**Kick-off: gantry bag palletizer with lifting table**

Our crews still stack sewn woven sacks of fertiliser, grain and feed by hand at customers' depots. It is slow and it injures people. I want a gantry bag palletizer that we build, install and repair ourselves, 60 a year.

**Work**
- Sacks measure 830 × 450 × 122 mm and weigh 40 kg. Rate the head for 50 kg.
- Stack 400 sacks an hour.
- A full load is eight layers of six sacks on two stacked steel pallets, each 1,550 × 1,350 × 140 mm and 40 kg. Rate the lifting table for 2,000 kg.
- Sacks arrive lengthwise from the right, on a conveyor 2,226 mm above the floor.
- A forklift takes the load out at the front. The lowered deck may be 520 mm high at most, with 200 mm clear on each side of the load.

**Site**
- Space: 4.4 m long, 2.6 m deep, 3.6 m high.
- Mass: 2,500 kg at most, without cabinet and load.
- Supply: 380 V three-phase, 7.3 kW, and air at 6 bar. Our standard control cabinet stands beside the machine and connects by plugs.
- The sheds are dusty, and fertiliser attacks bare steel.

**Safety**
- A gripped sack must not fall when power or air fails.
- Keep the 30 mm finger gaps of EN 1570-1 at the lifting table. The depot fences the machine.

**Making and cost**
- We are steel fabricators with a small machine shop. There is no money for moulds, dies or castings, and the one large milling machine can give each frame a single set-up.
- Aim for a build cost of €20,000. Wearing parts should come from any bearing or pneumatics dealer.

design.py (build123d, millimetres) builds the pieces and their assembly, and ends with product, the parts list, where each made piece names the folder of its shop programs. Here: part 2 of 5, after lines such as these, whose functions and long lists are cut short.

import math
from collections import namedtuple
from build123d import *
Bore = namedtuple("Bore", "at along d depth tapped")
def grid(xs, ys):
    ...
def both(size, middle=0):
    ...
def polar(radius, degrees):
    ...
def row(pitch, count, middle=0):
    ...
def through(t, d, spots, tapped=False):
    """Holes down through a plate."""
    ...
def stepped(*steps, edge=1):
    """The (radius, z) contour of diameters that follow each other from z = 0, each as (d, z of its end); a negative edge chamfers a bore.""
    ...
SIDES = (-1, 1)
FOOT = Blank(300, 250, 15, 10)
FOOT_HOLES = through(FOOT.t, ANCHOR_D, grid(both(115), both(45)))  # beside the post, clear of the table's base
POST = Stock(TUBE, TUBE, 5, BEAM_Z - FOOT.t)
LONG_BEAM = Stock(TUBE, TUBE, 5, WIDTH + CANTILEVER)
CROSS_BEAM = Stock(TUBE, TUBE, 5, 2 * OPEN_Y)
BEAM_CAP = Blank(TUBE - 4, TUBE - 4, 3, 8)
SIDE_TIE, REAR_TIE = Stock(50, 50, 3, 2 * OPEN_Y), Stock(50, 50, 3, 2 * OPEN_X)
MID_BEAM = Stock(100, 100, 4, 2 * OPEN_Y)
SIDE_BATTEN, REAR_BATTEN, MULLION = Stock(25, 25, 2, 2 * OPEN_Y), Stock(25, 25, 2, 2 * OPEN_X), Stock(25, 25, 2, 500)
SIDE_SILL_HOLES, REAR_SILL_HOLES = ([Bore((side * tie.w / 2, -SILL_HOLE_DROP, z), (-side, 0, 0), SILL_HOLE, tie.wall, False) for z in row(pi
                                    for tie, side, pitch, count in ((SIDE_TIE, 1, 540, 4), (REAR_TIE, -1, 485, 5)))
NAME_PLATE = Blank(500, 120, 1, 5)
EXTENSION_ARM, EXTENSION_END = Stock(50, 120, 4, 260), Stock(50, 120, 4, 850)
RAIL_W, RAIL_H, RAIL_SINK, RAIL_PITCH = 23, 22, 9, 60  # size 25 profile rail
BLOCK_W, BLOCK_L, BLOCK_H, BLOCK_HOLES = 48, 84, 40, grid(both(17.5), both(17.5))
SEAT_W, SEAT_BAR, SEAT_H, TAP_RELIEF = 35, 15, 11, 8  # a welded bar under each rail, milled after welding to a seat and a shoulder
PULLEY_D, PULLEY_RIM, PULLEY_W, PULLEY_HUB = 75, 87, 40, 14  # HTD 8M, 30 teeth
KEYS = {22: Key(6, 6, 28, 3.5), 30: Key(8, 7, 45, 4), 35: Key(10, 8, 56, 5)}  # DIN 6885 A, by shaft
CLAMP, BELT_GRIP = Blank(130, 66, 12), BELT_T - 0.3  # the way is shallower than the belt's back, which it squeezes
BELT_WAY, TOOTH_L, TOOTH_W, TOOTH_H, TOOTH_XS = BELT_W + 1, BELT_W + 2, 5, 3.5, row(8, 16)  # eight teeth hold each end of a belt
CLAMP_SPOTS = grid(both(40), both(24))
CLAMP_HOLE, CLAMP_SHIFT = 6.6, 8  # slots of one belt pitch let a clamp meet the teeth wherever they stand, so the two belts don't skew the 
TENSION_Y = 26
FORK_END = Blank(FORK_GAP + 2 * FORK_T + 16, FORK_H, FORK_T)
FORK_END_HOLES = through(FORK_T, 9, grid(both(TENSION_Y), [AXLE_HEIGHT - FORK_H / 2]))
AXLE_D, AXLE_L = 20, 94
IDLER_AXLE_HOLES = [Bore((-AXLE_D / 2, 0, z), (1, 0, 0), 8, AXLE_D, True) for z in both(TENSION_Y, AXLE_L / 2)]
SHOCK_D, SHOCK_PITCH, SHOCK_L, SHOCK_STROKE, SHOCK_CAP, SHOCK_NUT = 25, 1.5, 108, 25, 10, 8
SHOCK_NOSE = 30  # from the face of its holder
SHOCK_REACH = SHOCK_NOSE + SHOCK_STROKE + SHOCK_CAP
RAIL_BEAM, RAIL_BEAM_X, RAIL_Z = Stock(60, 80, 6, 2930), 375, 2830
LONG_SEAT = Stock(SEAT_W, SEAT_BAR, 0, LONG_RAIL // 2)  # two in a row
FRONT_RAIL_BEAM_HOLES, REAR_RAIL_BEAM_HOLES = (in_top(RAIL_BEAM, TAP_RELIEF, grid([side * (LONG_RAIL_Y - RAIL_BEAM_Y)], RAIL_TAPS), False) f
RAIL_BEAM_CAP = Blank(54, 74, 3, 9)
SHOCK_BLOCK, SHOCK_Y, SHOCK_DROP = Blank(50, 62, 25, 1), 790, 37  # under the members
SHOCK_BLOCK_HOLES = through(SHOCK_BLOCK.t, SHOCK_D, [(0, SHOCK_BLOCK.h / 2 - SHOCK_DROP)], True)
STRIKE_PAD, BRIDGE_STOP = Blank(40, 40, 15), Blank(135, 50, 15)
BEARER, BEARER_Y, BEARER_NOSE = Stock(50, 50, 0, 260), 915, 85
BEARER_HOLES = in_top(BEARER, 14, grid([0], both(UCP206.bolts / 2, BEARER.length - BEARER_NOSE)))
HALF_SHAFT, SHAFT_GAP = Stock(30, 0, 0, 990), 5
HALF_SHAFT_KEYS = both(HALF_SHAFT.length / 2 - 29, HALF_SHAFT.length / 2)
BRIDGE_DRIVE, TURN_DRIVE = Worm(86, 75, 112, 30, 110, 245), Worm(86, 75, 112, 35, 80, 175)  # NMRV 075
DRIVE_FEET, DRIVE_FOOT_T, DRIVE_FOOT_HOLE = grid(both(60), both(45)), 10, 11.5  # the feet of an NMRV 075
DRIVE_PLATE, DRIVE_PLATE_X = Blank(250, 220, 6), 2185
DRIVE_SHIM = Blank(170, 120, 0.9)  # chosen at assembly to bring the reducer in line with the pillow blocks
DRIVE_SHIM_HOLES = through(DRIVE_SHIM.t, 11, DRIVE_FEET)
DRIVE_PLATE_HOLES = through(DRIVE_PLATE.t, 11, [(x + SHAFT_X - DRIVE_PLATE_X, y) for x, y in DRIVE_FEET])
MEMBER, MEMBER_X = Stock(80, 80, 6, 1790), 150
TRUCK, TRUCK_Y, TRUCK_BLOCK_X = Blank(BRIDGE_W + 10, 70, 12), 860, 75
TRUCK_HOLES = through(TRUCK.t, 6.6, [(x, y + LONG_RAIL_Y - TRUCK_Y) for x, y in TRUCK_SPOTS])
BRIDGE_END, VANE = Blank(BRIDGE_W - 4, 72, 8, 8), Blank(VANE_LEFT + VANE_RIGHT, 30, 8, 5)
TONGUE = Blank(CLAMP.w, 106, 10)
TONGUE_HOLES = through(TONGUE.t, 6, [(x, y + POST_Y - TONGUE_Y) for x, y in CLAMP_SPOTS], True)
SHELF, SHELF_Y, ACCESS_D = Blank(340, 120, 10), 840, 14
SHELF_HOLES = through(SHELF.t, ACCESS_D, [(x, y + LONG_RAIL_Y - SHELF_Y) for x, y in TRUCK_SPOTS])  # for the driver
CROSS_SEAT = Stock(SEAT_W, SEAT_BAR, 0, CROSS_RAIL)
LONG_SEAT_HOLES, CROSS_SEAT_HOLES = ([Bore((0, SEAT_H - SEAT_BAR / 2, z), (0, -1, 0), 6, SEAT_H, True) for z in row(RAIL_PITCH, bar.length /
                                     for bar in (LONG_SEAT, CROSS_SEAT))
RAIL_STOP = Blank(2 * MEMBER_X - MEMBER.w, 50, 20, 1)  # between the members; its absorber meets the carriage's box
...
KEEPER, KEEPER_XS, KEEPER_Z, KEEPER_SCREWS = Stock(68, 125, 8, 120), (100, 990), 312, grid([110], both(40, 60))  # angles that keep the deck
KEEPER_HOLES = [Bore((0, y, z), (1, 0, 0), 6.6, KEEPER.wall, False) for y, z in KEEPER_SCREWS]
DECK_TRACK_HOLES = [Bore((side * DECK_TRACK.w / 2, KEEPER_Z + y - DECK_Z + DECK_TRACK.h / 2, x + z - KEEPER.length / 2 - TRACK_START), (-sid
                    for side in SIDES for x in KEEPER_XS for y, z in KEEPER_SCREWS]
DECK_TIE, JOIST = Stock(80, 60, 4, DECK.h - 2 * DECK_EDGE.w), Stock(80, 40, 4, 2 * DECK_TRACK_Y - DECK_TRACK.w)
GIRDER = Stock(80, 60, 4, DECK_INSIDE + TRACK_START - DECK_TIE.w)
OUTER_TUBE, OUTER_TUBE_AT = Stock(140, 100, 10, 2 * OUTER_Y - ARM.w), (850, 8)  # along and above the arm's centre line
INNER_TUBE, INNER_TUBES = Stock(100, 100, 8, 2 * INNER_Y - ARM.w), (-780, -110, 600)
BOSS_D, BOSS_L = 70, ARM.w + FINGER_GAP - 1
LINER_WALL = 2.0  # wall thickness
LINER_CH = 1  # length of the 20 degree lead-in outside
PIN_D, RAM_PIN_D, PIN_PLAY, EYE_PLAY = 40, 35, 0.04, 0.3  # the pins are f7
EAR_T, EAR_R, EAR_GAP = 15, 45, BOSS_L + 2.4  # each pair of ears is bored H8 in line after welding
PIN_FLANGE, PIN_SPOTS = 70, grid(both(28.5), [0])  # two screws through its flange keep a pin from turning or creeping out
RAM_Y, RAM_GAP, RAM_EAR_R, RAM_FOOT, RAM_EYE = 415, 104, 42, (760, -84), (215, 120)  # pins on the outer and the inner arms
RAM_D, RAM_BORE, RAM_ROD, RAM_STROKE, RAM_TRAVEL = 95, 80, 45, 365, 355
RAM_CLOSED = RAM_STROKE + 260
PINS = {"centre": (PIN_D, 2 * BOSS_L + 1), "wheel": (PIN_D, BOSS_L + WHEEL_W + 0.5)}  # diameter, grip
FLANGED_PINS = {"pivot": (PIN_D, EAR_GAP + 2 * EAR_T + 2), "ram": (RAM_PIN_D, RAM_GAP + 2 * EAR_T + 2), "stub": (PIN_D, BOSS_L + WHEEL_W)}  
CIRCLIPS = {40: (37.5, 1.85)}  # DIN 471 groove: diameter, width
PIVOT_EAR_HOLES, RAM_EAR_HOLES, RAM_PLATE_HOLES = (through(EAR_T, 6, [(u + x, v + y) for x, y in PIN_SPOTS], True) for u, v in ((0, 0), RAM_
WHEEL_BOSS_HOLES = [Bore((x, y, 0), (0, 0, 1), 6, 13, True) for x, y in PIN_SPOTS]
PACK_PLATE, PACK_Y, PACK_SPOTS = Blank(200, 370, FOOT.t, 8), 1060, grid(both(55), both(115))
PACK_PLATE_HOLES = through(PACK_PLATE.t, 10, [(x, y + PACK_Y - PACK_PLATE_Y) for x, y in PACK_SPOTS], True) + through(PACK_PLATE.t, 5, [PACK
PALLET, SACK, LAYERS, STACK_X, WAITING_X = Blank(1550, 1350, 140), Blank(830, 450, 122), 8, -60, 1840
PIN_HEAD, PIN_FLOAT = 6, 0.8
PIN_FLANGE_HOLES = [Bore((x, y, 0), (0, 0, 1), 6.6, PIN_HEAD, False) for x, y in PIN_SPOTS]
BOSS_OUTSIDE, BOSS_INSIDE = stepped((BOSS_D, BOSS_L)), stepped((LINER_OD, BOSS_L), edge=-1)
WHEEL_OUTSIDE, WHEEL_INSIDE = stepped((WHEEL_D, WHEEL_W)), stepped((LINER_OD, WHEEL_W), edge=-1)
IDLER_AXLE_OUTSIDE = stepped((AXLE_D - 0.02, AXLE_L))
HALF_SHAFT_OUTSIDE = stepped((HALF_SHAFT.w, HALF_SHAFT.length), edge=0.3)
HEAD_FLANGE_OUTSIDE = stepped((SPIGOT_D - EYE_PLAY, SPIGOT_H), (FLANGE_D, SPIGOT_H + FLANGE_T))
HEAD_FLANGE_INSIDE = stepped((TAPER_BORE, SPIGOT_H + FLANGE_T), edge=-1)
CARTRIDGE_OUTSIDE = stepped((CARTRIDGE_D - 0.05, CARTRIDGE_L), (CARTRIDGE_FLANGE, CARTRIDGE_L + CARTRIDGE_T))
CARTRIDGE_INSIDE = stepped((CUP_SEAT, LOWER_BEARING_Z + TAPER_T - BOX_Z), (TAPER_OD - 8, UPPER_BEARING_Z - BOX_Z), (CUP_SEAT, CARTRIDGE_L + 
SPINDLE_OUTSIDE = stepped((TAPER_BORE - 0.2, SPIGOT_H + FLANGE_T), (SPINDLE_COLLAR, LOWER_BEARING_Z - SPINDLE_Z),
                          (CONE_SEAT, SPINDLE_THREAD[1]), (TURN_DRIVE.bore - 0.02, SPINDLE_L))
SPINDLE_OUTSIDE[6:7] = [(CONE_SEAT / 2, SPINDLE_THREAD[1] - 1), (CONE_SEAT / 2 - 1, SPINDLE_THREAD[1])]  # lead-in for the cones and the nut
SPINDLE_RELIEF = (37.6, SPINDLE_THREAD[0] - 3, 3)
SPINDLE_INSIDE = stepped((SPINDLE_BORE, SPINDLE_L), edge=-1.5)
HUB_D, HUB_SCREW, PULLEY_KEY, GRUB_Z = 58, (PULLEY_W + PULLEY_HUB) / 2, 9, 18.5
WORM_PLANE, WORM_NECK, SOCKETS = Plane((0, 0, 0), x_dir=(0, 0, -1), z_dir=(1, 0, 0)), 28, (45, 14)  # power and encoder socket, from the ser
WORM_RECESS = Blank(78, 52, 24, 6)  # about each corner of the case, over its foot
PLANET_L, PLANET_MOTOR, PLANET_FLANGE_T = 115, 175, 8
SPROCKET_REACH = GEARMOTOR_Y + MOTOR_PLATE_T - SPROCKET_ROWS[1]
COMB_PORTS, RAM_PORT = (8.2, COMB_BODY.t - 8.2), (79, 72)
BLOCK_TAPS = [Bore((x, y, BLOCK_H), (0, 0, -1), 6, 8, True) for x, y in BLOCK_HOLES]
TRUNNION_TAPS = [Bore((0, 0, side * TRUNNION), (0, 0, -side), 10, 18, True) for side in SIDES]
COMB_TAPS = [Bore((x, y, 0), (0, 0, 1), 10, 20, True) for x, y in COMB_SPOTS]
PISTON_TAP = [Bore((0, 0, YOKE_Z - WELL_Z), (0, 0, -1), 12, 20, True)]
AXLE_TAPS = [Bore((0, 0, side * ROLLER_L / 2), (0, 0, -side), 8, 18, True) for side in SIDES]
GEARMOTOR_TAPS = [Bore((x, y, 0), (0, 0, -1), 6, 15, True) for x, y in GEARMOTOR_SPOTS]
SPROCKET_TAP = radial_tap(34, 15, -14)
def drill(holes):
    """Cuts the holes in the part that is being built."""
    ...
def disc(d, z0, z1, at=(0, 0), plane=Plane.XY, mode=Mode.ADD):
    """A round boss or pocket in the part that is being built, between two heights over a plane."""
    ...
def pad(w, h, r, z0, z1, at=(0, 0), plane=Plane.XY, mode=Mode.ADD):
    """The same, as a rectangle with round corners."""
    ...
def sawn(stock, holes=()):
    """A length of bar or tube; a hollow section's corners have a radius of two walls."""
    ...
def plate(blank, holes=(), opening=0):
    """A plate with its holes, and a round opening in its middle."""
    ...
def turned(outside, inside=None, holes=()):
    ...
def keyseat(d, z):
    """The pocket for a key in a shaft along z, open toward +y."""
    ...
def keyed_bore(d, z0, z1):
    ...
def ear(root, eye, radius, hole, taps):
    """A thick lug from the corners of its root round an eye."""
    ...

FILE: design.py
def make_motor_plate():
    reach = HANGER_X - HANGER.w / 2 - GEARMOTOR_X
    with BuildPart() as mount:
        with BuildSketch():
            Polygon((-MOTOR_PLATE_R, 0), (-MOTOR_PLATE_R / 2, -MOTOR_PLATE_DROP), (reach, -MOTOR_PLATE_DROP), (reach, -30), (MOTOR_PLATE_R, 0), align=None)
            Circle(MOTOR_PLATE_R)
            with Locations(polar(GUARD_L / 2, DRIVE_ANGLE)):  # the guard's back
                Rectangle(GUARD_L, 2 * (GUARD_R + GUARD_T), rotation=DRIVE_ANGLE)
            with Locations((reach, 0)):
                Rectangle(GUARD_L, 3 * GUARD_L, align=(Align.MIN, Align.CENTER), mode=Mode.SUBTRACT)
            with Locations((0, COVER_Z - GEARMOTOR_Z)):
                Rectangle(3 * GUARD_L, GUARD_L, align=(Align.CENTER, Align.MAX), mode=Mode.SUBTRACT)
            with Locations(GEARMOTOR_SPOTS):  # the motor slides to tension the chain
                SlotCenterToCenter(2 * CHAIN_TAKE_UP, 6.6, rotation=DRIVE_ANGLE, mode=Mode.SUBTRACT)
            Circle(18, mode=Mode.SUBTRACT)
        extrude(amount=MOTOR_PLATE_T)
        drill(MOTOR_PLATE_HOLES)
    return mount.part


def screen(height):
    """A strip beside the chains, with half a hole for each roller."""
    with BuildPart() as strip:
        with BuildSketch():
            with Locations((0, height / 2)):
                Rectangle(CHAIN_COVER.w, abs(height))
            with Locations([(x - COVER_X, 0) for x in ROLLER_XS]):
                Circle(ROLLER_D / 2 + SCREEN_GAP, mode=Mode.SUBTRACT)
        extrude(amount=CHAIN_COVER.t)
    return strip.part


def make_upper_screen():
    return screen(COVER_Z - CHAIN_COVER.t - ROLLER_Z)


def make_lower_screen():
    return screen(CONVEYOR_Z + SIDE_RAIL.t - ROLLER_Z)


def make_guard_face():
    radius = GUARD_R + 2 * GUARD_T
    with BuildPart() as face:
        with BuildSketch():
            Circle(radius)
            Polygon((0, -radius), (GUARD_SHORT, -radius), (GUARD_L, radius), (0, radius), align=None)
        extrude(amount=GUARD_T)
        drill(GUARD_FACE_HOLES)
    return face.part


def make_base_ear():
    reach = BASE_X - BASE_END.w / 2 - RUN
    return ear([(-reach, 22), (-reach, -90)], (0, 0), EAR_R, PIN_D, PIVOT_EAR_HOLES)


def make_deck_ear():
    reach = DECK_INSIDE - RUN
    return ear([(-reach, 85), (-reach, -38)], (0, 0), EAR_R, PIN_D, PIVOT_EAR_HOLES)


def make_ram_ear():
    """It hooks round the corner of the outer arms' cross tube."""
    x, y = (at - size / 2 for at, size in zip(OUTER_TUBE_AT, OUTER_TUBE))
    return ear([(x + 120, y - 20), (x + 120, y), (x, y), (x, y + 80), (x - 20, y + 80)], RAM_FOOT, RAM_EAR_R, RAM_PIN_D, RAM_EAR_HOLES)


def make_ram_plate():
    """It spans two cross tubes of the inner arms; the cylinder swings between a pair."""
    left, right, half = INNER_TUBES[1] + INNER_TUBE.w / 2, INNER_TUBES[2] - INNER_TUBE.w / 2, INNER_TUBE.h / 2 - 2 * INNER_TUBE.wall
    return ear([(left, half), (left, -half), (right, -half), (right, half)], RAM_EYE, RAM_EAR_R, RAM_PIN_D, RAM_PLATE_HOLES)


# ================================================================ bent pieces
def folded(sheet, flange, radius, holes, cuts=()):
    """A sheet on z = 0 with a flange folded up along y = 0."""
    t = sheet.t
    with BuildPart() as rail:
        with BuildSketch(Plane.YZ) as angle:
            Polygon((0, 0), (sheet.h, 0), (sheet.h, t), (t, t), (t, flange), (0, flange), align=None)
            fillet(angle.vertices().sort_by_distance((t, t))[0], radius)
            fillet(angle.vertices().sort_by_distance((0, 0))[0], radius + t)
        extrude(amount=sheet.w / 2, both=True)
        for cut, at in cuts:
            pad(cut.w, cut.h, cut.r, 0, cut.t, at, mode=Mode.SUBTRACT)
        drill(holes)
    return rail.part


def make_front_side_rail():
    return folded(SIDE_RAIL, FRONT_FLANGE, SIDE_BEND, FRONT_SIDE_RAIL_HOLES)


def make_rear_side_rail():
    return folded(SIDE_RAIL, REAR_FLANGE, SIDE_BEND, REAR_SIDE_RAIL_HOLES)


def make_chain_cover():
    return folded(CHAIN_COVER, COVER_FLANGE, CHAIN_COVER.t, CHAIN_COVER_HOLES, COVER_CUTS)


def make_guard_rim():
    with BuildPart() as rim:
        with BuildSketch():
            for radius, mode in ((GUARD_R + GUARD_T, Mode.ADD), (GUARD_R, Mode.SUBTRACT)):
                Circle(radius, mode=mode)
                Rectangle(GUARD_L, 2 * radius, align=(Align.MIN, Align.CENTER), mode=mode)
            with Locations((GUARD_SHORT, 0)):
                Rectangle(GUARD_L, GUARD_L, align=(Align.MIN, Align.MAX), mode=Mode.SUBTRACT)
        extrude(amount=GUARD_W)
    return rim.part


def make_finger():
    with BuildPart() as finger:
        with BuildLine() as path:
            root = Line((-FINGER_STUB, 0), (FINGER_ROOT, 0))
            knee = JernArc(root @ 1, root % 1, FINGER_R, -FINGER_BEND)
            Line(knee @ 1, knee @ 1 + (knee % 1) * FINGER_TIP)
        with BuildSketch(Plane.YZ.offset(-FINGER_STUB)):
            Circle(FINGER_D / 2)
        sweep(path=path.wire())
        chamfer(finger.faces().filter_by(GeomType.PLANE).edges(), FINGER_EDGE)
    return finger.part


def make_sack_guide():
    with BuildPart() as guide:
        with BuildLine() as path:
            run = Line((0, 0), (SACK_GUIDE.length, 0))
            knee = JernArc(run @ 1, run % 1, FLARE_R, FLARE)
            Line(knee @ 1, knee @ 1 + (knee % 1) * FLARE_L)
        with BuildSketch(Plane.YZ):
            Rectangle(SACK_GUIDE.w, SACK_GUIDE.h)
        sweep(path=path.wire())
        drill(SACK_GUIDE_HOLES)
    return guide.part


# ================================================================ channels and milled pieces
def rail_seat(stock, holes):
    """The rail lies along the bar's middle, against the shoulder at +x."""
    with BuildPart() as seat:
        add(sawn(stock))
        pad(stock.w, stock.h, 0, 0, stock.length, ((RAIL_W - stock.w) / 2, SEAT_H), mode=Mode.SUBTRACT)
        drill(holes)
    return seat.part


def make_long_rail_seat():
    return rail_seat(LONG_SEAT, LONG_SEAT_HOLES)


def make_cross_rail_seat():
    return rail_seat(CROSS_SEAT, CROSS_SEAT_HOLES)


def channel(stock, holes=()):
    with BuildPart() as bar:
        with BuildSketch():
            Rectangle(stock.w, stock.h, align=(Align.CENTER, Align.MIN))
            with Locations((0, stock.wall)):
                Rectangle(stock.w - 2 * stock.wall, stock.h, align=(Align.CENTER, Align.MIN), mode=Mode.SUBTRACT)
        extrude(amount=stock.length)
        drill(holes)
    return bar.part


def make_keeper():
    with BuildPart() as angle:
        with BuildSketch():
            Rectangle(KEEPER.w, KEEPER.h, align=Align.MIN)
            with Locations((KEEPER.wall, KEEPER.wall)):
                Rectangle(KEEPER.w, KEEPER.h, align=Align.MIN, mode=Mode.SUBTRACT)
        extrude(amount=KEEPER.length)
        drill(KEEPER_HOLES)
    return angle.part


def make_eye_mount():
    with BuildPart() as block:
        pad(EYE_MOUNT.w, EYE_MOUNT.h, 0, -EYE_MOUNT.w, EYE_MOUNT.length)
        split(bisect_by=Plane.XY.rotated((0, -EYE_SLANT, 0)))
        drill(EYE_MOUNT_HOLES)
    return block.part


def make_scissor_arm():
    with BuildPart() as arm:
        add(sawn(ARM))
        for z in ARM_BORES:
            disc(BOSS_D + EYE_PLAY, -ARM.w, ARM.w, (0, z), Plane.YZ, Mode.SUBTRACT)
        with BuildSketch(Plane.YZ):  # so that this end swings a finger's gap clear of the end tube
            for side in SIDES:
                Polygon((side * ARM.h / 2, 0), (side * ARM.h / 2, ARM_BORES[0]), (side * (ARM.h / 2 - ARM_CROP), 0), align=None)
        extrude(amount=ARM.w, both=True, mode=Mode.SUBTRACT)
    return arm.part


def make_belt_clamp():
    """Its lands are screwed down beside the belt, whose teeth lie in grooves that keep their section across the whole way."""
    with BuildPart() as clamp:
        add(plate(CLAMP))
        with BuildSketch() as slots:
            with Locations(CLAMP_SPOTS):
                SlotCenterToCenter(CLAMP_SHIFT, CLAMP_HOLE)
        extrude(slots.sketch, CLAMP.t, mode=Mode.SUBTRACT)
        pad(CLAMP.w, BELT_WAY, 0, 0, BELT_GRIP, mode=Mode.SUBTRACT)
        crown = BELT_GRIP + TOOTH_H - TOOTH_W / 2
        for x in TOOTH_XS:
            with BuildSketch(Plane((x, 0, crown))) as tooth:
                SlotCenterToCenter(TOOTH_L, TOOTH_W, rotation=90)
            extrude(tooth.sketch, -crown, mode=Mode.SUBTRACT)
            with BuildSketch(Plane((x, 0, crown))) as half:
                SlotCenterToCenter(TOOTH_L, TOOTH_W, rotation=90)
                split(bisect_by=Plane.YZ)
            revolve(half.sketch, Axis((x, 0, crown), (0, 1, 0)), mode=Mode.SUBTRACT)
    return clamp.part


def make_half_shaft():
    with BuildPart() as shaft:
        add(turned(HALF_SHAFT_OUTSIDE))
        for z in HALF_SHAFT_KEYS:
            keyseat(HALF_SHAFT.w, z)
    return shaft.part


# ================================================================ turned pieces
def make_spindle():
    with BuildPart() as spindle:
        add(turned(SPINDLE_OUTSIDE, SPINDLE_INSIDE))
        groove(*SPINDLE_RELIEF)
        keyseat(TURN_DRIVE.bore, SPINDLE_KEY)
    return spindle.part


def groove(d, z, width):
    with BuildSketch(Plane.XY.offset(z)) as ring:
        Circle(d)
        Circle(d / 2, mode=Mode.SUBTRACT)
    extrude(ring.sketch, width, mode=Mode.SUBTRACT)


def pin_contour(kind):
    """A headed pin's outside, and the groove for its circlip."""
    d, grip = PINS[kind]
    root, width = CIRCLIPS[d]
    return stepped((d + 12, PIN_HEAD), (d - PIN_PLAY, PIN_HEAD + grip + 8)), (root, PIN_HEAD + grip + PIN_FLOAT, width)


def pin(kind):
    outside, recess = pin_contour(kind)
    with BuildPart() as piece:
        add(turned(outside))
        groove(*recess)
    return piece.part


def flanged_contour(kind):
    d, shank = FLANGED_PINS[kind]
    return stepped((PIN_FLANGE, PIN_HEAD), (d - PIN_PLAY, PIN_HEAD + shank))


def make_foot():
    return plate(FOOT, FOOT_HOLES)


def make_post():
    return sawn(POST)


def make_long_beam():
    return sawn(LONG_BEAM)


def make_cross_beam():
    return sawn(CROSS_BEAM)


def make_beam_cap():
    return plate(BEAM_CAP)


def make_side_tie():
    return sawn(SIDE_TIE)


def make_rear_tie():
    return sawn(REAR_TIE)


def make_side_sill():
    return sawn(SIDE_TIE, SIDE_SILL_HOLES)


def make_rear_sill():
    return sawn(REAR_TIE, REAR_SILL_HOLES)


def make_mid_beam():
    return sawn(MID_BEAM)


def make_rear_batten():
    return sawn(REAR_BATTEN)


def make_side_batten():
    return sawn(SIDE_BATTEN)


def make_mullion():
    return sawn(MULLION)


def make_name_plate():
    return plate(NAME_PLATE)


def make_extension_arm():
    return sawn(EXTENSION_ARM)


def make_extension_end():
    return sawn(EXTENSION_END)


def make_front_rail_beam():
    return sawn(RAIL_BEAM, FRONT_RAIL_BEAM_HOLES)


def make_rear_rail_beam():
    return sawn(RAIL_BEAM, REAR_RAIL_BEAM_HOLES)


def make_rail_beam_cap():
    return plate(RAIL_BEAM_CAP)


def make_strike_pad():
    return plate(STRIKE_PAD)


def make_absorber_block():
    return plate(SHOCK_BLOCK, SHOCK_BLOCK_HOLES)


def make_bearer():
    return sawn(BEARER, BEARER_HOLES)


def make_drive_plate():
    return plate(DRIVE_PLATE, DRIVE_PLATE_HOLES)


def make_drive_shim():
    return plate(DRIVE_SHIM, DRIVE_SHIM_HOLES)


def make_fork_end():
    return plate(FORK_END, FORK_END_HOLES)


def make_idler_axle():
    return turned(IDLER_AXLE_OUTSIDE, holes=IDLER_AXLE_HOLES)


def make_limit_flag():
    return plate(FLAG)


def make_stalk():
    return plate(STALK, STALK_HOLES)


def make_layer_bar():
    return plate(LAYER_BAR)


def make_lamp_bracket():
    return plate(LAMP_BRACKET, LAMP_BRACKET_HOLES)


def make_button_pad():
    return plate(BUTTON_PAD, BUTTON_PAD_HOLES)


def make_hanger():
    return sawn(HANGER, HANGER_HOLES)


def make_conveyor_bearer():
    return sawn(CONVEYOR_BEARER)


def make_conveyor_runner():
    return sawn(CONVEYOR_RUNNER)


def make_screen_end():
    return plate(SCREEN_END)


def make_end_stop():
    return plate(END_STOP, END_STOP_HOLES)


def make_guide_post():
    return sawn(GUIDE_POST, GUIDE_POST_HOLES)


def make_cradle_leg():
    return sawn(CRADLE_LEG)


def make_pedestal():
    return sawn(PEDESTAL, PEDESTAL_HOLES)


def make_well_side():
    return plate(WELL_SIDE)


def make_well_floor():
    return plate(WELL_FLOOR, WELL_FLOOR_HOLES)


def make_guard_spacer():
    return sawn(GUARD_SPACER)


def make_comb_bar():
    return sawn(COMB_BAR)


def make_comb_foot():
    return sawn(COMB_FOOT)


def make_comb_upright():
    return sawn(COMB_UPRIGHT)


def make_comb_slat():
    return sawn(SLAT)


def make_yoke():
    return sawn(YOKE, YOKE_HOLES)


def make_guide_rod():
    return sawn(GUIDE_ROD, GUIDE_ROD_HOLES)


def make_bridge_member():
    return sawn(MEMBER, MEMBER_HOLES)


def make_truck():
    return plate(TRUCK, TRUCK_HOLES)


def make_bridge_front():
    return plate(BRIDGE_END)


def make_tongue():
    return plate(TONGUE, TONGUE_HOLES)


def make_shelf():
    return plate(SHELF, SHELF_HOLES)


def make_rail_stop():
    return plate(RAIL_STOP, RAIL_STOP_HOLES)


def make_chain_arm():
    with BuildPart() as arm:
        add(sawn(CHAIN_ARM, CHAIN_ARM_HOLES))
        pad(CHAIN_ARM.w, BELT_RELIEF_DEPTH, 0, *both(BELT_RELIEF_W / 2, BELT_RELIEF_AT), (0, (CHAIN_ARM.h - BELT_RELIEF_DEPTH) / 2), mode=Mode.SUBTRACT)
    return arm.part

def make_long_tray():
    return channel(LONG_TRAY)


def make_cross_tray():
    return channel(CROSS_TRAY)


def make_box_front():
    return plate(BOX_FRONT)


def make_box_side():
    return plate(BOX_SIDE, BOX_SIDE_HOLES)


def make_box_floor():
    return plate(BOX_FLOOR, BOX_FLOOR_HOLES, CARTRIDGE_D)


def make_riser():
    return sawn(RISER, RISER_HOLES)


def make_reducer_plate():
    return plate(REDUCER_PLATE, REDUCER_PLATE_HOLES, REDUCER_PILOT + EYE_PLAY)


def make_drop_tube():
    return sawn(DROP_TUBE)


def make_cartridge():
    return turned(CARTRIDGE_OUTSIDE, CARTRIDGE_INSIDE, CARTRIDGE_HOLES)


def make_head_flange():
    return turned(HEAD_FLANGE_OUTSIDE, HEAD_FLANGE_INSIDE, HEAD_FLANGE_HOLES)


def make_head_plate():
    return plate(HEAD_PLATE, HEAD_PLATE_HOLES, SPIGOT_D)


def make_head_post():
    return plate(HEAD_POST)


def make_head_beam():
    return sawn(HEAD_BEAM)


def make_head_cap():
    return plate(HEAD_CAP)


def make_stub():
    return plate(STUB, STUB_HOLES)


def make_jaw_shaft():
    return sawn(JAW_SHAFT)


def make_finger_bar():
    return sawn(FINGER_BAR, FINGER_BAR_HOLES)


def make_base_front():
    return channel(BASE_BEAM)


def make_base_rear():
    return channel(BASE_BEAM, BASE_REAR_HOLES)


def make_base_end():
    return sawn(BASE_END)


def make_base_pad():
    return plate(BASE_PAD, BASE_PAD_HOLES)


def make_base_tie():
    return sawn(BASE_TIE)


def make_base_track():
    return sawn(BASE_TRACK)


def make_deck_rest():
    return sawn(REST)


def make_pack_plate():
    return plate(PACK_PLATE, PACK_PLATE_HOLES)


def make_switch_arm():
    return plate(SWITCH_ARM, SWITCH_ARM_HOLES)


def make_service_chock():
    return sawn(CHOCK, CHOCK_HOLES)


def make_chock_shoe():
    return channel(SHOE, SHOE_HOLES)


def make_chock_socket():
    return sawn(SOCKET)


def make_wheel_guide():
    return sawn(WHEEL_GUIDE)


def make_inner_tube():
    return sawn(INNER_TUBE)


def make_outer_tube():
    return sawn(OUTER_TUBE)


def make_boss():
    return turned(BOSS_OUTSIDE, BOSS_INSIDE)


def make_wheel_boss():
    return turned(BOSS_OUTSIDE, stepped((PIN_D, BOSS_L), edge=-1), WHEEL_BOSS_HOLES)


def make_wheel():
    return turned(WHEEL_OUTSIDE, WHEEL_INSIDE)


def make_pivot_pin():
    return turned(flanged_contour("pivot"), holes=PIN_FLANGE_HOLES)


def make_centre_pin():
    return pin("centre")


def make_wheel_pin():
    return pin("wheel")


def make_ram_pin():
    return turned(flanged_contour("ram"), holes=PIN_FLANGE_HOLES)


def make_stub_pin():
    return turned(flanged_contour("stub"), holes=PIN_FLANGE_HOLES)


def make_deck_plate():
    return plate(DECK)


def make_deck_side():
    return sawn(DECK_SIDE)


def make_deck_cap():
    return plate(DECK_CAP)


def make_deck_edge():
    return sawn(DECK_EDGE)


def make_deck_tie():
    return sawn(DECK_TIE)


def make_deck_track():
    return sawn(DECK_TRACK, DECK_TRACK_HOLES)


def make_joist():
    return sawn(JOIST)


def make_girder():
    return sawn(GIRDER)


# ================================================================ bought parts
def cap_screw(d, length):
    head, key = {4: (7, 3), 5: (8.5, 4), 6: (10, 5), 8: (13, 6), 10: (16, 8), 12: (18, 10), 14: (21, 12)}[d]
    with BuildPart() as screw:
        disc(d, -length, 0)
        disc(head, 0, d)
        hexagon(key, d / 2, d, Mode.SUBTRACT)
    return screw.part


def hexagon(across, z0, z1, mode=Mode.ADD):
    with BuildSketch(Plane.XY.offset(z0)) as outline:
        RegularPolygon(across / 2, 6, major_radius=False)
    extrude(outline.sketch, z1 - z0, mode=mode)


def hexagon_bolt(d, length):
    flats, head = {8: (13, 5.3), 10: (16, 6.4)}[d]
    with BuildPart() as bolt:
        disc(d, -length, 0)
        hexagon(flats, 0, head)
    return bolt.part


def washer(bore, outside, t):
    with BuildPart() as ring:
        disc(outside, 0, t)
        disc(bore, 0, t, mode=Mode.SUBTRACT)
    return ring.part


def liner_bush(bore, length):
    outside, lead = bore + 2 * LINER_WALL, LINER_CH * math.tan(math.radians(20))
    with BuildPart() as bush:
        Cylinder(outside / 2, length, align=(Align.CENTER, Align.CENTER, Align.MIN))
        chamfer(bush.edges().filter_by(GeomType.CIRCLE), LINER_CH, lead, reference=bush.faces().filter_by(GeomType.CYLINDER)[0])
        Cylinder(bore / 2, 3 * length, mode=Mode.SUBTRACT)
        chamfer(bush.edges().filter_by(GeomType.CIRCLE).filter_by(lambda e: abs(e.radius - bore / 2) < 0.01), 0.2 * LINER_WALL)
        with Locations((0, -outside / 2, 0)):
            Box(0.1 + 0.008 * outside, outside, 3 * length, mode=Mode.SUBTRACT)  # the joint
    return bush.part


def make_absorber():
    """The face of its holder lies on z = 0, and its nose points to +z."""
    with BuildPart() as body:
        disc(SHOCK_D, SHOCK_NOSE - SHOCK_L, SHOCK_NOSE)
        chamfer(body.edges().filter_by(GeomType.CIRCLE), 1)
        disc(8.1, 0, SHOCK_NOSE, mode=Mode.SUBTRACT)
        disc(16.1, -SHOCK_STROKE, 10, mode=Mode.SUBTRACT)
    return body.part


def make_absorber_plunger():
    with BuildPart() as plunger:
        disc(16, 0, 10)
        disc(8, 0, SHOCK_REACH)
        disc(22, SHOCK_REACH - SHOCK_CAP, SHOCK_REACH)
        fillet(plunger.edges().sort_by(Axis.Z)[-1], 2)
    return plunger.part


def make_absorber_nut():
    with BuildPart() as nut:
        hexagon(32, 0, SHOCK_NUT)
        disc(SHOCK_D, 0, SHOCK_NUT, mode=Mode.SUBTRACT)
    return nut.part


def nylon_insert_nut(d):
    flats, body, height = {6: (10, 5.2, 7), 10: (16, 8.4, 11.4)}[d]
    with BuildPart() as nut:
        hexagon(flats, 0, body)
        disc(flats - 1, 0, height)  # collar of the nylon ring
        disc(d, 0, height, mode=Mode.SUBTRACT)
    return nut.part


def make_earth_lug():
    end, _, height = LUG_WIRE
    with BuildPart() as lug:
        pad(14, 8.5, 4, 0, LUG_PALM, (2.75, 0))
        disc(2 * height, end - 8, end, (0, height), Plane.YZ)
        drill(through(LUG_PALM, 5.3, [(0, 0)]))
    return lug.part


def make_p_clip():
    """Band and liner as one; the lead runs along y."""
    with BuildPart() as clip:
        disc(2 * CLIP_AXIS, -6, 6, (0, CLIP_AXIS), Plane.XZ)
        pad(18.5, 12, 0, 0, 1.8, (9.25, 0))
        disc(GOOSENECK_D, -6, 6, (0, CLIP_AXIS), Plane.XZ, Mode.SUBTRACT)
        drill(through(1.8, 5.3, [(CLIP_SCREW, 0)]))
    return clip.part


def set_screw(length):
    with BuildPart() as screw:
        disc(6, -length, 0)
        hexagon(3, -3, 0, Mode.SUBTRACT)
    return screw.part


def shoulder_screw(length):
    """The shoulder stands on z = 0."""
    with BuildPart() as screw:
        disc(10, -16, 0)
        disc(SHOULDER_D - 0.03, 0, length)
        disc(18, length, length + 8)
        hexagon(6, length + 4, length + 8, Mode.SUBTRACT)
    return screw.part


def make_lamp_nut():
    with BuildPart() as nut:
        hexagon(18, 0, 10.8)
        disc(12, 0, 10.8, mode=Mode.SUBTRACT)
    return nut.part


def make_tube_plug():
    bore = FINGER_BAR.w - 2 * FINGER_BAR.wall
    with BuildPart() as plug:
        disc(FINGER_BAR.w, 0, 4)
        fillet(plug.edges().sort_by(Axis.Z)[-1], 2)
        disc(bore - 3, -13, 0)
        for z in (-4, -8, -12):  # ribs, drawn as the tube bends them back
            disc(bore, z, z + 0.8)
        disc(bore - 6.2, -13, 2.4, mode=Mode.SUBTRACT)
    return plug.part


def make_grommet():
    with BuildPart() as grommet:
        disc(HOSE_HOLE, -BASE_BEAM.wall, 0)
        disc(HOSE_HOLE + 6, 0, 2)
        disc(HOSE_HOLE + 1.6, -BASE_BEAM.wall - 2, -BASE_BEAM.wall)  # barb
        disc(19, -BASE_BEAM.wall - 2, 2, mode=Mode.SUBTRACT)
    return grommet.part


def make_cable_bush():
    with BuildPart() as bush:
        disc(DROP_TUBE.w - 2 * DROP_TUBE.wall + 0.8, -12, 0)
        disc(DROP_TUBE.w + 1, 0, 2)
        disc(20, -12, 2, mode=Mode.SUBTRACT)
    return bush.part


def parallel_key(shaft):
    size = KEYS[shaft]
    with BuildPart() as key:
        with BuildSketch(Plane((0, -size.depth, 0), x_dir=(0, 0, 1), z_dir=(0, 1, 0))):
            SlotOverall(size.length, size.w)
        extrude(amount=size.h)
    return key.part


def circlip(d):
    root, width = CIRCLIPS[d]
    with BuildPart() as ring:
        with BuildSketch():
            Circle(root / 2 + 4.5)
            with Locations((root / 2 + 3, 0)):
                Rectangle(8, 16)
                Rectangle(12, 3, mode=Mode.SUBTRACT)
            Circle(root / 2, mode=Mode.SUBTRACT)
        extrude(amount=width - 0.1)
    return ring.part


def rail_section(play):
    with BuildSketch(Plane.YZ) as section:
        Rectangle(RAIL_W + 2 * play, RAIL_H + play, align=(Align.CENTER, Align.MIN))
        with Locations(grid(both(RAIL_W / 2 + play), [0.63 * RAIL_H])):
            RegularPolygon(3.2, 4, mode=Mode.SUBTRACT)  # ball tracks
    return section.sketch


def profile_rail(length):
    with BuildPart() as rail:
        extrude(rail_section(0), length / 2, both=True)
        with Locations([(x, 0, RAIL_H) for x in row(RAIL_PITCH, length // RAIL_PITCH)]):
            CounterBoreHole(3.5, 5.5, RAIL_SINK)
    return rail.part


def make_block():
    with BuildPart() as block:
        pad(58, BLOCK_W, 0, 5.5, BLOCK_H)
        pad(BLOCK_L, BLOCK_W - 2, 0, 5.5, BLOCK_H - 2)  # end caps with wipers
        extrude(rail_section(0.1), BLOCK_L, both=True, mode=Mode.SUBTRACT)
        drill(BLOCK_TAPS)
    return block.part


def pillow_housing(size):
    """The shaft lies along z, the foot below it at -y."""
    with BuildPart() as housing:
        pad(size.length, size.width, 12, size.height - size.foot, size.height, plane=Plane.XZ)
        with BuildSketch():
            Circle(size.height - 2)
            Rectangle(2 * size.height - 4, size.height, align=(Align.CENTER, Align.MAX))
        extrude(amount=size.width / 2 - 9, both=True)
        disc(6, -size.height - 5, 0, plane=Plane.XZ)  # grease nipple
        disc(size.bore + 12.2, -size.width, size.width, mode=Mode.SUBTRACT)
        disc(size.bore + 22.1, -4.05, 4.05, mode=Mode.SUBTRACT)  # ball race
        with BuildSketch(Plane.XZ):
            with Locations(grid(both(size.bolts / 2), [0])):
                SlotOverall(size.slot_length, size.slot)
        extrude(amount=size.height, mode=Mode.SUBTRACT)
    return housing.part


def grub_taps(size):
    return [Bore((*polar(size.bore / 2 + 6, angle), GRUB_Z), (*polar(-1, angle), 0), 6, 7, True) for angle in (30, 150)]


def pillow_ring(size):
    with BuildPart() as ring:
        disc(size.bore + 12, 22 - size.ring, 22)
        disc(size.bore + 22, -4, 4)
        disc(size.bore, -size.ring, size.ring, mode=Mode.SUBTRACT)
        drill(grub_taps(size))
    return ring.part


def flanged_wheel():
    disc(PULLEY_D, -PULLEY_W / 2, PULLEY_W / 2)  # teeth
    for z in (-PULLEY_W / 2, PULLEY_W / 2 - 3):
        disc(PULLEY_RIM, z, z + 3)


def pulley(bore, hub, tap):
    with BuildPart() as wheel:
        flanged_wheel()
        disc(HUB_D, 0, PULLEY_W / 2 + hub)
        keyed_bore(bore, -PULLEY_W, PULLEY_W)
        drill(tap)
    return wheel.part


def make_idler():
    with BuildPart() as wheel:
        flanged_wheel()
        disc(30.2, -PULLEY_W, PULLEY_W, mode=Mode.SUBTRACT)
        disc(42.1, -16.05, 16.05, mode=Mode.SUBTRACT)
    return wheel.part


def make_idler_bearing():
    with BuildPart() as sleeve:
        disc(30, 4.1 - TENSION_Y, TENSION_Y - 4.1)
        disc(42, -16, 16)
        disc(AXLE_D, -PULLEY_W, PULLEY_W, mode=Mode.SUBTRACT)
    return sleeve.part


def loop(centres, d, thick, width):
    """A belt or chain round two equal wheels, the first at the origin."""
    with BuildPart() as band:
        with BuildSketch():
            with Locations((centres / 2, 0)):
                SlotCenterToCenter(centres, d + 2 * thick)
                SlotCenterToCenter(centres, d, mode=Mode.SUBTRACT)
        extrude(amount=width / 2, both=True)
    return band.part


def servo(flange, z0, length, at=(0, 0), plane=Plane.XY):
    """A servo motor along a plane's normal: flange, stator with brake, encoder cap and two sockets."""
    pad(flange, flange, 5, z0, z0 + 10, at, plane)
    pad(flange - 2, flange - 2, flange / 5, z0, z0 + length - 28, at, plane)
    disc(flange - 8, z0, z0 + length, at, plane)
    for back in SOCKETS:
        pad(18, 28, 3, z0 + length - back - 9, z0 + length - back + 9, (at[0], at[1] + flange / 2), plane)


def worm_case(size, taps=()):
    """The output lies along z; the worm passes above it, and the servo points to +x."""
    half, centres, width = size[:3]
    with BuildPart() as case:
        pad(2 * half, 2 * half, half / 4, -width / 2, width / 2)
        pad(0.7 * width, 0.7 * width, 10, -half, half + 8, (0, centres), WORM_PLANE)
        for x in row(half / 3, 5):  # cooling ribs
            pad(0.7 * width + 8, 0.7 * width + 8, 12, x - 2, x + 2, (0, centres), WORM_PLANE)
        disc(size.flange - 6, half + 4, half + WORM_NECK, (0, centres), WORM_PLANE)
        servo(size.flange, half + WORM_NECK, size.motor, (0, centres), WORM_PLANE)
        disc(REDUCER_PILOT, -width / 2 - 3, width / 2 + 3)
        disc(size.bore + 15.1, -width, width, mode=Mode.SUBTRACT)
        disc(1.5 * centres + 0.2, -12.1, 12.1, mode=Mode.SUBTRACT)
        drill(taps)
    return case.part


def make_bridge_drive():
    """The worm reducer on its feet, with room for a nut over each hole."""
    half, width = BRIDGE_DRIVE.half, BRIDGE_DRIVE.width
    housing, sole = worm_case(BRIDGE_DRIVE), Plane((0, -half, 0), x_dir=(1, 0, 0), z_dir=(0, 1, 0))
    with BuildPart() as case:
        add(housing)
        pad(2 * half, width, 0, 0, DRIVE_FOOT_T, plane=sole)
        for corner, spot in zip(grid(both(half), both(width / 2)), DRIVE_FEET):
            pad(WORM_RECESS.w, WORM_RECESS.h, WORM_RECESS.r, DRIVE_FOOT_T, DRIVE_FOOT_T + WORM_RECESS.t, corner, sole, Mode.SUBTRACT)
            disc(DRIVE_FOOT_HOLE, 0, DRIVE_FOOT_T, spot, sole, Mode.SUBTRACT)
    return case.part


def worm_wheel(size):
    with BuildPart() as wheel:
        disc(size.bore + 15, -size.width / 2 - 4, size.width / 2 + 4)
        disc(1.5 * size.centres, -12, 12)
        keyed_bore(size.bore, -size.width, size.width)
    return wheel.part


def make_carriage_drive():
    with BuildPart() as case:
        disc(PLANET_PILOT, -PLANET_PILOT_L, 0)
        pad(PLANET_FLANGE, PLANET_FLANGE, 8, 0, PLANET_FLANGE_T)
        disc(PLANET_FLANGE - 4, 0, PLANET_L)
        pad(PLANET_FLANGE - 6, PLANET_FLANGE - 6, 6, PLANET_L - 30, PLANET_L)
        servo(80, PLANET_L, PLANET_MOTOR)
        disc(PLANET_SHAFT + 0.1, -PLANET_PILOT_L, 20, mode=Mode.SUBTRACT)
        disc(60.1, 19.9, 50.1, mode=Mode.SUBTRACT)
        drill(through(PLANET_FLANGE_T, 6.6, PLANET_SPOTS))
    return case.part


def make_carriage_drive_shaft():
    with BuildPart() as shaft:
        disc(PLANET_SHAFT, -PLANET_SHAFT_L, 20)
        disc(60, 20, 50)  # planet carrier
        keyseat(PLANET_SHAFT, -PLANET_KEY)
    return shaft.part


def make_taper_outer_ring():
    slope = math.tan(math.radians(TAPER_ANGLE))
    with BuildPart() as ring:
        Cylinder(TAPER_OD / 2, TAPER_CW, align=(Align.CENTER, Align.CENTER, Align.MIN))
        fillet(ring.edges().filter_by(GeomType.CIRCLE).sort_by(Axis.Z)[0], TAPER_RO)
        Cone(0.04 - TAPER_APEX * slope, 0.04 + (TAPER_CW - TAPER_APEX) * slope, TAPER_CW, align=(Align.CENTER, Align.CENTER, Align.MIN), mode=Mode.SUBTRACT)
    return ring.part


def make_taper_inner_ring():
    half = math.radians(TAPER_ANGLE - TAPER_LEAN)  # the roller's own taper
    slope = math.tan(math.radians(TAPER_LEAN) - half)
    long = 0.68 * TAPER_B
    low, high = TAPER_T - 0.87 * TAPER_B, TAPER_T - 0.19 * TAPER_B  # the raceway lies between two ribs
    r_low, r_high = (low - TAPER_APEX) * slope + 0.05, (high - TAPER_APEX) * slope + 0.05
    cage = (TAPER_BORE + TAPER_OD) / 4 + 0.2 * TAPER_ROLLER
    flare = 0.41 * TAPER_B * math.tan(math.radians(TAPER_LEAN))
    with BuildPart() as ring:
        with Locations((0, 0, (low + high) / 2)):
            Cone(cage - flare, cage + flare, 0.82 * TAPER_B)
            Cone(cage - flare - 0.12 * TAPER_ROLLER, cage + flare - 0.12 * TAPER_ROLLER, 0.82 * TAPER_B, mode=Mode.SUBTRACT)
        with Locations(*[Rot(0, 0, 360 * k / TAPER_N) * Pos(0, 0, TAPER_APEX) * Rot(0, TAPER_LEAN, 0) * Pos(0, 0, TAPER_S) for k in range(TAPER_N)]):
            Cone((TAPER_S - long / 2) * math.tan(half), (TAPER_S + long / 2) * math.tan(half), long)
        with BuildSketch(Plane.XZ):
            Polygon((TAPER_BORE / 2, TAPER_T - TAPER_B), (r_low + 0.12 * TAPER_ROLLER, TAPER_T - TAPER_B), (r_low + 0.12 * TAPER_ROLLER, low), (r_low, low), (r_high, high),
                    (r_high + 0.35 * TAPER_ROLLER, high), (r_high + 0.35 * TAPER_ROLLER, TAPER_T), (TAPER_BORE / 2, TAPER_T), align=None)
        revolve(axis=Axis.Z)
        fillet(ring.edges().filter_by(GeomType.CIRCLE).group_by(Axis.Z)[-1].sort_by(SortBy.RADIUS)[0], TAPER_RI)
    return ring.part


def make_shaft_seal():
    return turned(stepped((TAPER_OD, SEAL_W), edge=0.5), stepped((SPINDLE_COLLAR, SEAL_W), edge=-2))


def make_lock_nut():
    with BuildPart() as nut:
        add(turned(stepped((50, 2), (58, NUT_H), edge=0.5), stepped((TAPER_BORE, NUT_H), edge=-0.5)))
        with PolarLocations(29, 4):
            Box(5, 6, 3 * NUT_H, mode=Mode.SUBTRACT)
    return nut.part


def make_jaw_cylinder():
    """It swings about z; the rod points to +x."""
    with BuildPart() as barrel:
        disc(CYLINDER_D - 4, -60, 130, plane=Plane.YZ)
        for x0, x1 in ((-58, 16), (100, 128)):
            disc(CYLINDER_D, x0, x1, plane=Plane.YZ)
        disc(26, -TRUNNION, TRUNNION)
        disc(20, 0, CHECK_L, (JAW_PORTS[0], 0), Plane.XZ)  # G1/4 flow controls, this one with the check valve
        disc(8, -14, PILOT_L, (JAW_PORTS[0], PILOT_Y))  # hand bleed and pilot port
        disc(14, 0, 52, (JAW_PORTS[1], 0))
        disc(20.1, 20, 130, plane=Plane.YZ, mode=Mode.SUBTRACT)
        disc(63, 9, 21 + JAW_STROKE, plane=Plane.YZ, mode=Mode.SUBTRACT)
        drill(TRUNNION_TAPS)
    return barrel.part


def make_jaw_piston():
    with BuildPart() as rod:
        disc(62.9, 9, 21, plane=Plane.YZ)
        disc(20, 9, CYLINDER_REACH - 46, plane=Plane.YZ)
        pad(48, 16, 0, 0.1 - SHOULDER_L / 2, SHOULDER_L / 2 - 0.1, (CYLINDER_REACH - 24, 0))
        disc(30, 0.1 - SHOULDER_L / 2, SHOULDER_L / 2 - 0.1, (CYLINDER_REACH, 0))
        disc(SHOULDER_D + 0.03, -10, 10, (CYLINDER_REACH, 0), mode=Mode.SUBTRACT)
    return rod.part


def make_comb_cylinder():
    with BuildPart() as body:
        pad(COMB_BODY.w, COMB_BODY.h, COMB_BODY.r, 0, COMB_BODY.t)
        for z in COMB_PORTS:
            disc(14, -60, 0, (0, z), Plane.XZ)
        disc(80, 20, 40 + COMB_RANGE[1] - COMB_RANGE[0], mode=Mode.SUBTRACT)
        disc(20.1, 20, COMB_BODY.t, mode=Mode.SUBTRACT)
        drill(COMB_TAPS)
    return body.part


def make_comb_piston():
    with BuildPart() as rod:
        disc(79.9, 20 - COMB_RANGE[0], 40 - COMB_RANGE[0])
        disc(20, 35, YOKE_Z - WELL_Z)
        drill(PISTON_TAP)
    return rod.part


def make_ball_bush():
    with BuildPart() as bush:
        disc(54, 0, 8)
        disc(BUSH_D, 0, 80)
        disc(GUIDE_ROD.w + 0.04, 0, 80, mode=Mode.SUBTRACT)
        drill(through(8, 5.5, BUSH_SPOTS))
    return bush.part


def make_roller():
    """The sprockets are at the -z end."""
    with BuildPart() as tube:
        disc(ROLLER_D, 12 - SPROCKET_ROWS[0], ROLLER_L / 2 - 6)
        disc(34, 6 - ROLLER_L / 2, 0)
        for z in SPROCKET_ROWS:
            disc(SPROCKET_D, -z - LINK_W / 2, LINK_W / 2 - z)
        disc(ROLLER_D - 4, 32 - SPROCKET_ROWS[0], ROLLER_L / 2 - 26, mode=Mode.SUBTRACT)
        disc(15.1, -ROLLER_L, ROLLER_L, mode=Mode.SUBTRACT)
    return tube.part


def make_roller_axle():
    with BuildPart() as axle:
        disc(15, -ROLLER_L / 2, ROLLER_L / 2)
        for z in (-ROLLER_L / 2, ROLLER_L / 2 - 5.8):
            disc(20, z, z + 5.8)
        drill(AXLE_TAPS)
    return axle.part


def make_gearmotor():
    """Its face lies on z = 0, its shaft points to +z."""
    with BuildPart() as case:
        pad(90, 90, 6, -65, 0)
        disc(86, -200, -65)
        disc(90, -205, -170)  # fan cowl
        pad(50, 30, 4, -150, -90, (0, -52))  # terminal cover
        disc(15.1, -20, 0, mode=Mode.SUBTRACT)
        disc(50.1, -40.1, -19.9, mode=Mode.SUBTRACT)
        drill(GEARMOTOR_TAPS)
    return case.part


def make_gearmotor_shaft():
    with BuildPart() as shaft:
        disc(50, -40, -20)
        disc(15, -20, SPROCKET_REACH + 8)
        pad(15, 2, 0, 25, SPROCKET_REACH + 8, (0, 7.5), mode=Mode.SUBTRACT)  # flat for the set screw
    return shaft.part


def make_sprocket():
    with BuildPart() as wheel:
        disc(SPROCKET_D, -LINK_W / 2, LINK_W / 2)
        disc(34, -22, 0)
        disc(15, -22, LINK_W, mode=Mode.SUBTRACT)
        drill(SPROCKET_TAP)
    return wheel.part


def make_ram_barrel():
    """Its pin lies along z; the rod points to +x."""
    with BuildPart() as barrel:
        disc(70, 0.5 - RAM_GAP / 2, RAM_GAP / 2 - 0.5)
        disc(56, 0, 45, plane=Plane.YZ)
        disc(RAM_D, 42, RAM_CLOSED - 62, plane=Plane.YZ)
        disc(26, -RAM_PORT[1], 0, (RAM_PORT[0], 0), Plane.XZ)  # G1/2 port with its hose-burst valve
        disc(26, -60, 0, (RAM_CLOSED - 121, 0), Plane.XZ)  # breather of the rod side
        disc(RAM_BORE, 75, 140 + RAM_STROKE, plane=Plane.YZ, mode=Mode.SUBTRACT)
        disc(RAM_ROD + 0.1, 75, RAM_CLOSED, plane=Plane.YZ, mode=Mode.SUBTRACT)
        disc(RAM_PIN_D + 2 * LINER_WALL, -RAM_GAP, RAM_GAP, mode=Mode.SUBTRACT)
    return barrel.part


def make_ram_rod():
    with BuildPart() as rod:
        disc(70, 0.5 - RAM_GAP / 2, RAM_GAP / 2 - 0.5)
        disc(RAM_ROD, 80 - RAM_CLOSED, 0, plane=Plane.YZ)
        disc(RAM_BORE - 0.1, 75 - RAM_CLOSED, 140 - RAM_CLOSED, plane=Plane.YZ)
        disc(RAM_PIN_D + 2 * LINER_WALL, -RAM_GAP, RAM_GAP, mode=Mode.SUBTRACT)
    return rod.part


def make_power_pack():
    with BuildPart() as pack:
        pad(160, 260, 8, 0, 6)
        pad(110, 150, 4, 6, 215)  # pump and valve block
        disc(200, -480, -55, (0, 130), Plane.YZ)  # tank
        disc(44, 220, 255, (-420, 0))  # filler
        disc(130, 55, 90, (0, 130), Plane.YZ)
        disc(175, 90, 370, (0, 130), Plane.YZ)  # motor
        pad(110, 100, 8, 200, 260, (200, 0))
        disc(38, 215, 270)  # lowering solenoid
        drill(through(6, 11, PACK_SPOTS))
    return pack.part


def energy_chain(height, drop, upper, lower):
    """The moving end's tab lies on z = 0 and the loop is toward -x."""
    radius, side = drop / 2, Plane.XZ.shift_origin((-upper, 0, (height - drop) / 2))
    bend = round(math.pi * radius / height)
    links = [Location((x, y)) for y, run in ((radius, upper), (-radius, lower)) for x in range(height // 2, run - height // 2, height)]
    links += [Location(polar(radius, angle), angle + 90) for angle in row(180 / bend, bend, 180)]
    with BuildPart() as chain:
        for thick, width, mode in ((height, CHAIN_W, Mode.ADD), (height - 8, CHAIN_W - 10, Mode.SUBTRACT)):
            with BuildSketch(side):
                Circle(radius + thick / 2)
                Circle(radius - thick / 2, mode=Mode.SUBTRACT)
                Rectangle(drop, 2 * drop, align=(Align.MIN, Align.CENTER), mode=Mode.SUBTRACT)
                for y, run in ((radius, upper), (-radius, lower)):
                    with Locations((0, y)):
                        Rectangle(run, thick, align=(Align.MIN, Align.CENTER))
            extrude(amount=width / 2, both=True, mode=mode)
        with BuildSketch(side):  # gaps between the links' cross bars
            with Locations(links):
                Rectangle(height / 2, height + 8)
        extrude(amount=CHAIN_W / 2 - 5, both=True, mode=Mode.SUBTRACT)
        with BuildSketch(side):  # pivots
            with Locations(links):
                Circle(height / 8)
        extrude(amount=CHAIN_W, both=True, mode=Mode.SUBTRACT)
        pad(CHAIN_TAB, CHAIN_W, 0, 0, 4, (CHAIN_TAB / 2, 0))
        drill(through(4, 6.6, CHAIN_SCREWS))
    return chain.part


def make_sensor():
    with BuildPart() as sensor:
        pad(30, 30, 3, 0, 16)
        disc(9, 16, 19)
        drill(through(16, 4.5, SENSOR_SPOTS))
    return sensor.part


def make_gooseneck_photocell():
    """Its stem lies along z and bends up toward +y; its foot and its lens face +x."""
    reach, top = -GOOSENECK_STEM - GOOSENECK_R, GOOSENECK_R + GOOSENECK_RISE
    with BuildPart() as sensor:
        with BuildLine(Plane.ZY) as neck:
            Line((GOOSENECK_STEM, 0), (-GOOSENECK_STEM, 0))
            CenterArc((-GOOSENECK_STEM, GOOSENECK_R), GOOSENECK_R, 180, 90)
            Line((reach, GOOSENECK_R), (reach, top))
        with BuildSketch(Plane.XY.offset(GOOSENECK_STEM)):
            Circle(GOOSENECK_D / 2)
        sweep(path=neck.wire())
        disc(16, -top - 2, 35 - top, (0, reach), Plane.XZ)
        disc(12, 0, 12, (top - 8, reach), Plane.YZ)  # lens
        disc(2 * CLIP_AXIS - 1, -GOOSENECK_STEM, GOOSENECK_STEM)
        pad(GOOSENECK_FOOT.h, GOOSENECK_FOOT.w, GOOSENECK_FOOT.r, CLIP_AXIS - GOOSENECK_FOOT.t, CLIP_AXIS, (GOOSENECK_FOOT.h / 2 - 2, 0), Plane.YZ)
        drill([Bore((CLIP_AXIS, CLIP_SCREW, z), (-1, 0, 0), 5.5, GOOSENECK_FOOT.t, False) for z in GOOSENECK_SCREWS])
    return sensor.part


def make_valve():
    """The spool lies along y."""
    with BuildPart() as valve:
        pad(VALVE.w, VALVE.h, VALVE.r, 0, VALVE.t)
        pad(28, 153, 2, 0, VALVE.t)  # pilots and coils
        disc(14, -84.5, 84.5, (0, VALVE.t / 2), Plane.XZ)
        disc(14, 0, VALVE_INLET, (0, VALVE.t / 2), Plane.YZ)
        for y in both(19.5):  # silencers
            disc(12, 0, 28, (y, VALVE.t / 2), Plane.YZ)
        for outlet, plug in zip(VALVE_OUTLETS, VALVE_PLUGS):
            disc(12, outlet[0], 0, (outlet[1], VALVE.t / 2), Plane.YZ)
            disc(14, 3, 30, outlet)
            pad(30, 22, 3, 0, VALVE.t, plug)
        disc(PUSH_IN_D, VALVE_INLET - PUSH_IN_DEPTH, VALVE_INLET, (0, VALVE.t / 2), Plane.YZ, Mode.SUBTRACT)
        drill(through(VALVE.t, 4.3, VALVE_SPOTS))
    return valve.part


def make_non_return_valve():
    """Air comes in by the hose at +z, and leaves by the stem."""
    with BuildPart() as valve:
        disc(NON_RETURN_D, 0, NON_RETURN_L)
        disc(PUSH_IN_D, -PUSH_IN_DEPTH, 0)
    return valve.part


def make_dump_valve():
    """Air comes in at +x, and leaves by a tee at -x."""
    with BuildPart() as valve:
        pad(VALVE.w, VALVE.h, VALVE.r, 0, VALVE.t)
        pad(28, 44, 2, 0, VALVE.t, (0, 55))  # pilot and coil
        pad(30, 22, 3, 0, VALVE.t, VALVE_PLUGS[1])
        disc(14, -44, VALVE_INLET, (0, VALVE.t / 2), Plane.YZ)
        disc(12, 0, 15, (-36, VALVE.t / 2), Plane.XZ)
        disc(14, 0, 40, (20, VALVE.t / 2), Plane.YZ)  # silencer
        drill(through(VALVE.t, 4.3, VALVE_SPOTS))
    return valve.part

def make_junction_box():
    with BuildPart() as box:
        pad(JUNCTION.w, JUNCTION.h, JUNCTION.r, 0, JUNCTION.t)
        for port in JUNCTION_PORTS:  # M12 plugs in their sockets
            disc(15, 0, JUNCTION_PLUG, port)
        disc(14, -JUNCTION.h / 2 - 8, 0, (0, JUNCTION.t / 2), Plane.XZ)  # gland of the trunk
        drill(through(JUNCTION.t, 4.5, JUNCTION_SPOTS))
    return box.part


def make_terminal_box():
    with BuildPart() as box:
        pad(40, 2 * TERMINAL_EARS + 20, 4, 0, 4)
        pad(190, 160, 8, 0, 90)
        pad(194, 164, 10, 78, 92)  # lid
        pad(174, 172, 4, 12, 76)  # entry plates, which seal and grip each lead
        pad(184, 154, 6, 4, 88, mode=Mode.SUBTRACT)
        pad(184, 2, 0, 4, 88, (0, -24))  # earthed partition between power and signals
        for d, spots in ((30, grid(row(36, 5), [-52])), (22, grid(row(36, 4), [2]))):  # keyed sockets: five motors; three encoders and the stop circuit
            for spot in spots:
                disc(d, 92, 112, spot)
                disc(d - 6, 98, 112, spot, mode=Mode.SUBTRACT)
        pad(94, 36, 4, 92, 116, (0, 50))  # 40 poles for the 24 V signals
        pad(86, 28, 2, 98, 116, (0, 50), mode=Mode.SUBTRACT)
        drill(through(4, 5.5, grid([0], both(TERMINAL_EARS))))
    return box.part


def make_air_set():
    with BuildPart() as unit:
        pad(40, 2 * AIR_SET_EARS + 20, 4, 0, 4)
        pad(54, 40, 4, 0, 58, (0, 15))
        disc(40, 0, 68, (0, 32), Plane.XZ)  # filter bowl
        disc(32, -68, 0, (0, 32), Plane.XZ)  # regulator knob
        disc(38, 58, 74, (0, 15))  # gauge
        disc(12, -58, 0, (15, 32), Plane.YZ)  # plug for the plant's air, DN 7.2
        disc(14, 0, VALVE_INLET, (15, 32), Plane.YZ)  # outlet
        drill(through(4, 5.5, grid([0], both(AIR_SET_EARS))))
    return unit.part


def make_stop_base():
    with BuildPart() as base:
        pad(68, 68, 4, 0, 27)
        disc(24, -58, 0, (0, 13.5), Plane.XZ)  # M20 gland
        pad(63, 63, 2, 2.5, 27, mode=Mode.SUBTRACT)
        drill(through(2.5, 4.5, BUTTON_SPOTS))
    return base.part


def make_stop_lid():
    with BuildPart() as lid:
        pad(68, 68, 4, 27, 53)
        pad(63, 63, 2, 27, 50.5, mode=Mode.SUBTRACT)
    return lid.part


def make_stop_button():
    with BuildPart() as button:
        disc(29.5, 53, 73)
        disc(40, 73, 92)
        fillet(button.edges().sort_by(Axis.Z)[-1], 9)
    return button.part


def make_signal_lamp():
    with BuildPart() as lamp:
        disc(12, -20, 0)
        disc(44, 0, 8)
        disc(18, 8, 100)
        disc(62, 100, 290)
        fillet(lamp.edges().sort_by(Axis.Z)[-1], 10)
        for z in (100, 160, 220):
            disc(66, z, z + 6)
    return lamp.part


def make_pallet():
    with BuildPart() as pallet:
        for y in row(PALLET.h / 2 - 20, 3):
            pad(PALLET.w, 40, 0, 0, 30, (0, y))
            for x in row(PALLET.w / 3 - 40, 4):
                pad(40, 40, 0, 30, PALLET.t - 25, (x, y))
        for x in row(PALLET.w / 3 - 40, 4):
            pad(40, PALLET.h, 0, 0, 30, (x, 0))
            pad(40, PALLET.h, 0, PALLET.t - 25, PALLET.t, (x, 0))
        for y in row((PALLET.h - 80) / 8, 9):
            pad(PALLET.w, 80, 0, PALLET.t - 25, PALLET.t, (0, y))
    return pallet.part


def make_sack():
    """A filled sack, flat above and below, drawn out to a seam at each end."""
    levels = [(0, 190, 110, 70), (0.08, 120, 50, 75), (0.25, 62, 12, 62), (0.42, 22, 1, 36), (0.5, 2, 1, 10)]  # height, less length, less width, corner
    with BuildPart() as sack:
        for part, shorter, narrower, corner in levels + [(1 - level[0], *level[1:]) for level in levels[-2::-1]]:
            with BuildSketch(Plane.XY.offset(part * SACK.t)):
                RectangleRounded(SACK.w - shorter, SACK.h - narrower, corner)
        loft(ruled=True)
    return sack.part


# ================================================================ placing
UP, DOWN, LEFT, RIGHT, FRONT, REAR = (0, 0, 1), (0, 0, -1), (-1, 0, 0), (1, 0, 0), (0, -1, 0), (0, 1, 0)
FLIP, ABOUT, UPRIGHT = Rot(0, 180, 0), Rot(0, 0, 180), Rot(-90, 0, 0)
places, bodies = {}, {"frame": []}


def flat(x, y, z, turn=0):
    return Location((x, y, z), (0, 0, turn))


def across(x, y, z):
    """The piece's z points to the right, its y up."""
    return Pos(x, y, z) * Plane.YZ.location


def facing(x, y, z, way=-1):
    """The piece's z points to the front (way = 1: to the rear), its y up."""
    return Plane((x, y, z), x_dir=(-way, 0, 0), z_dir=(0, way, 0)).location
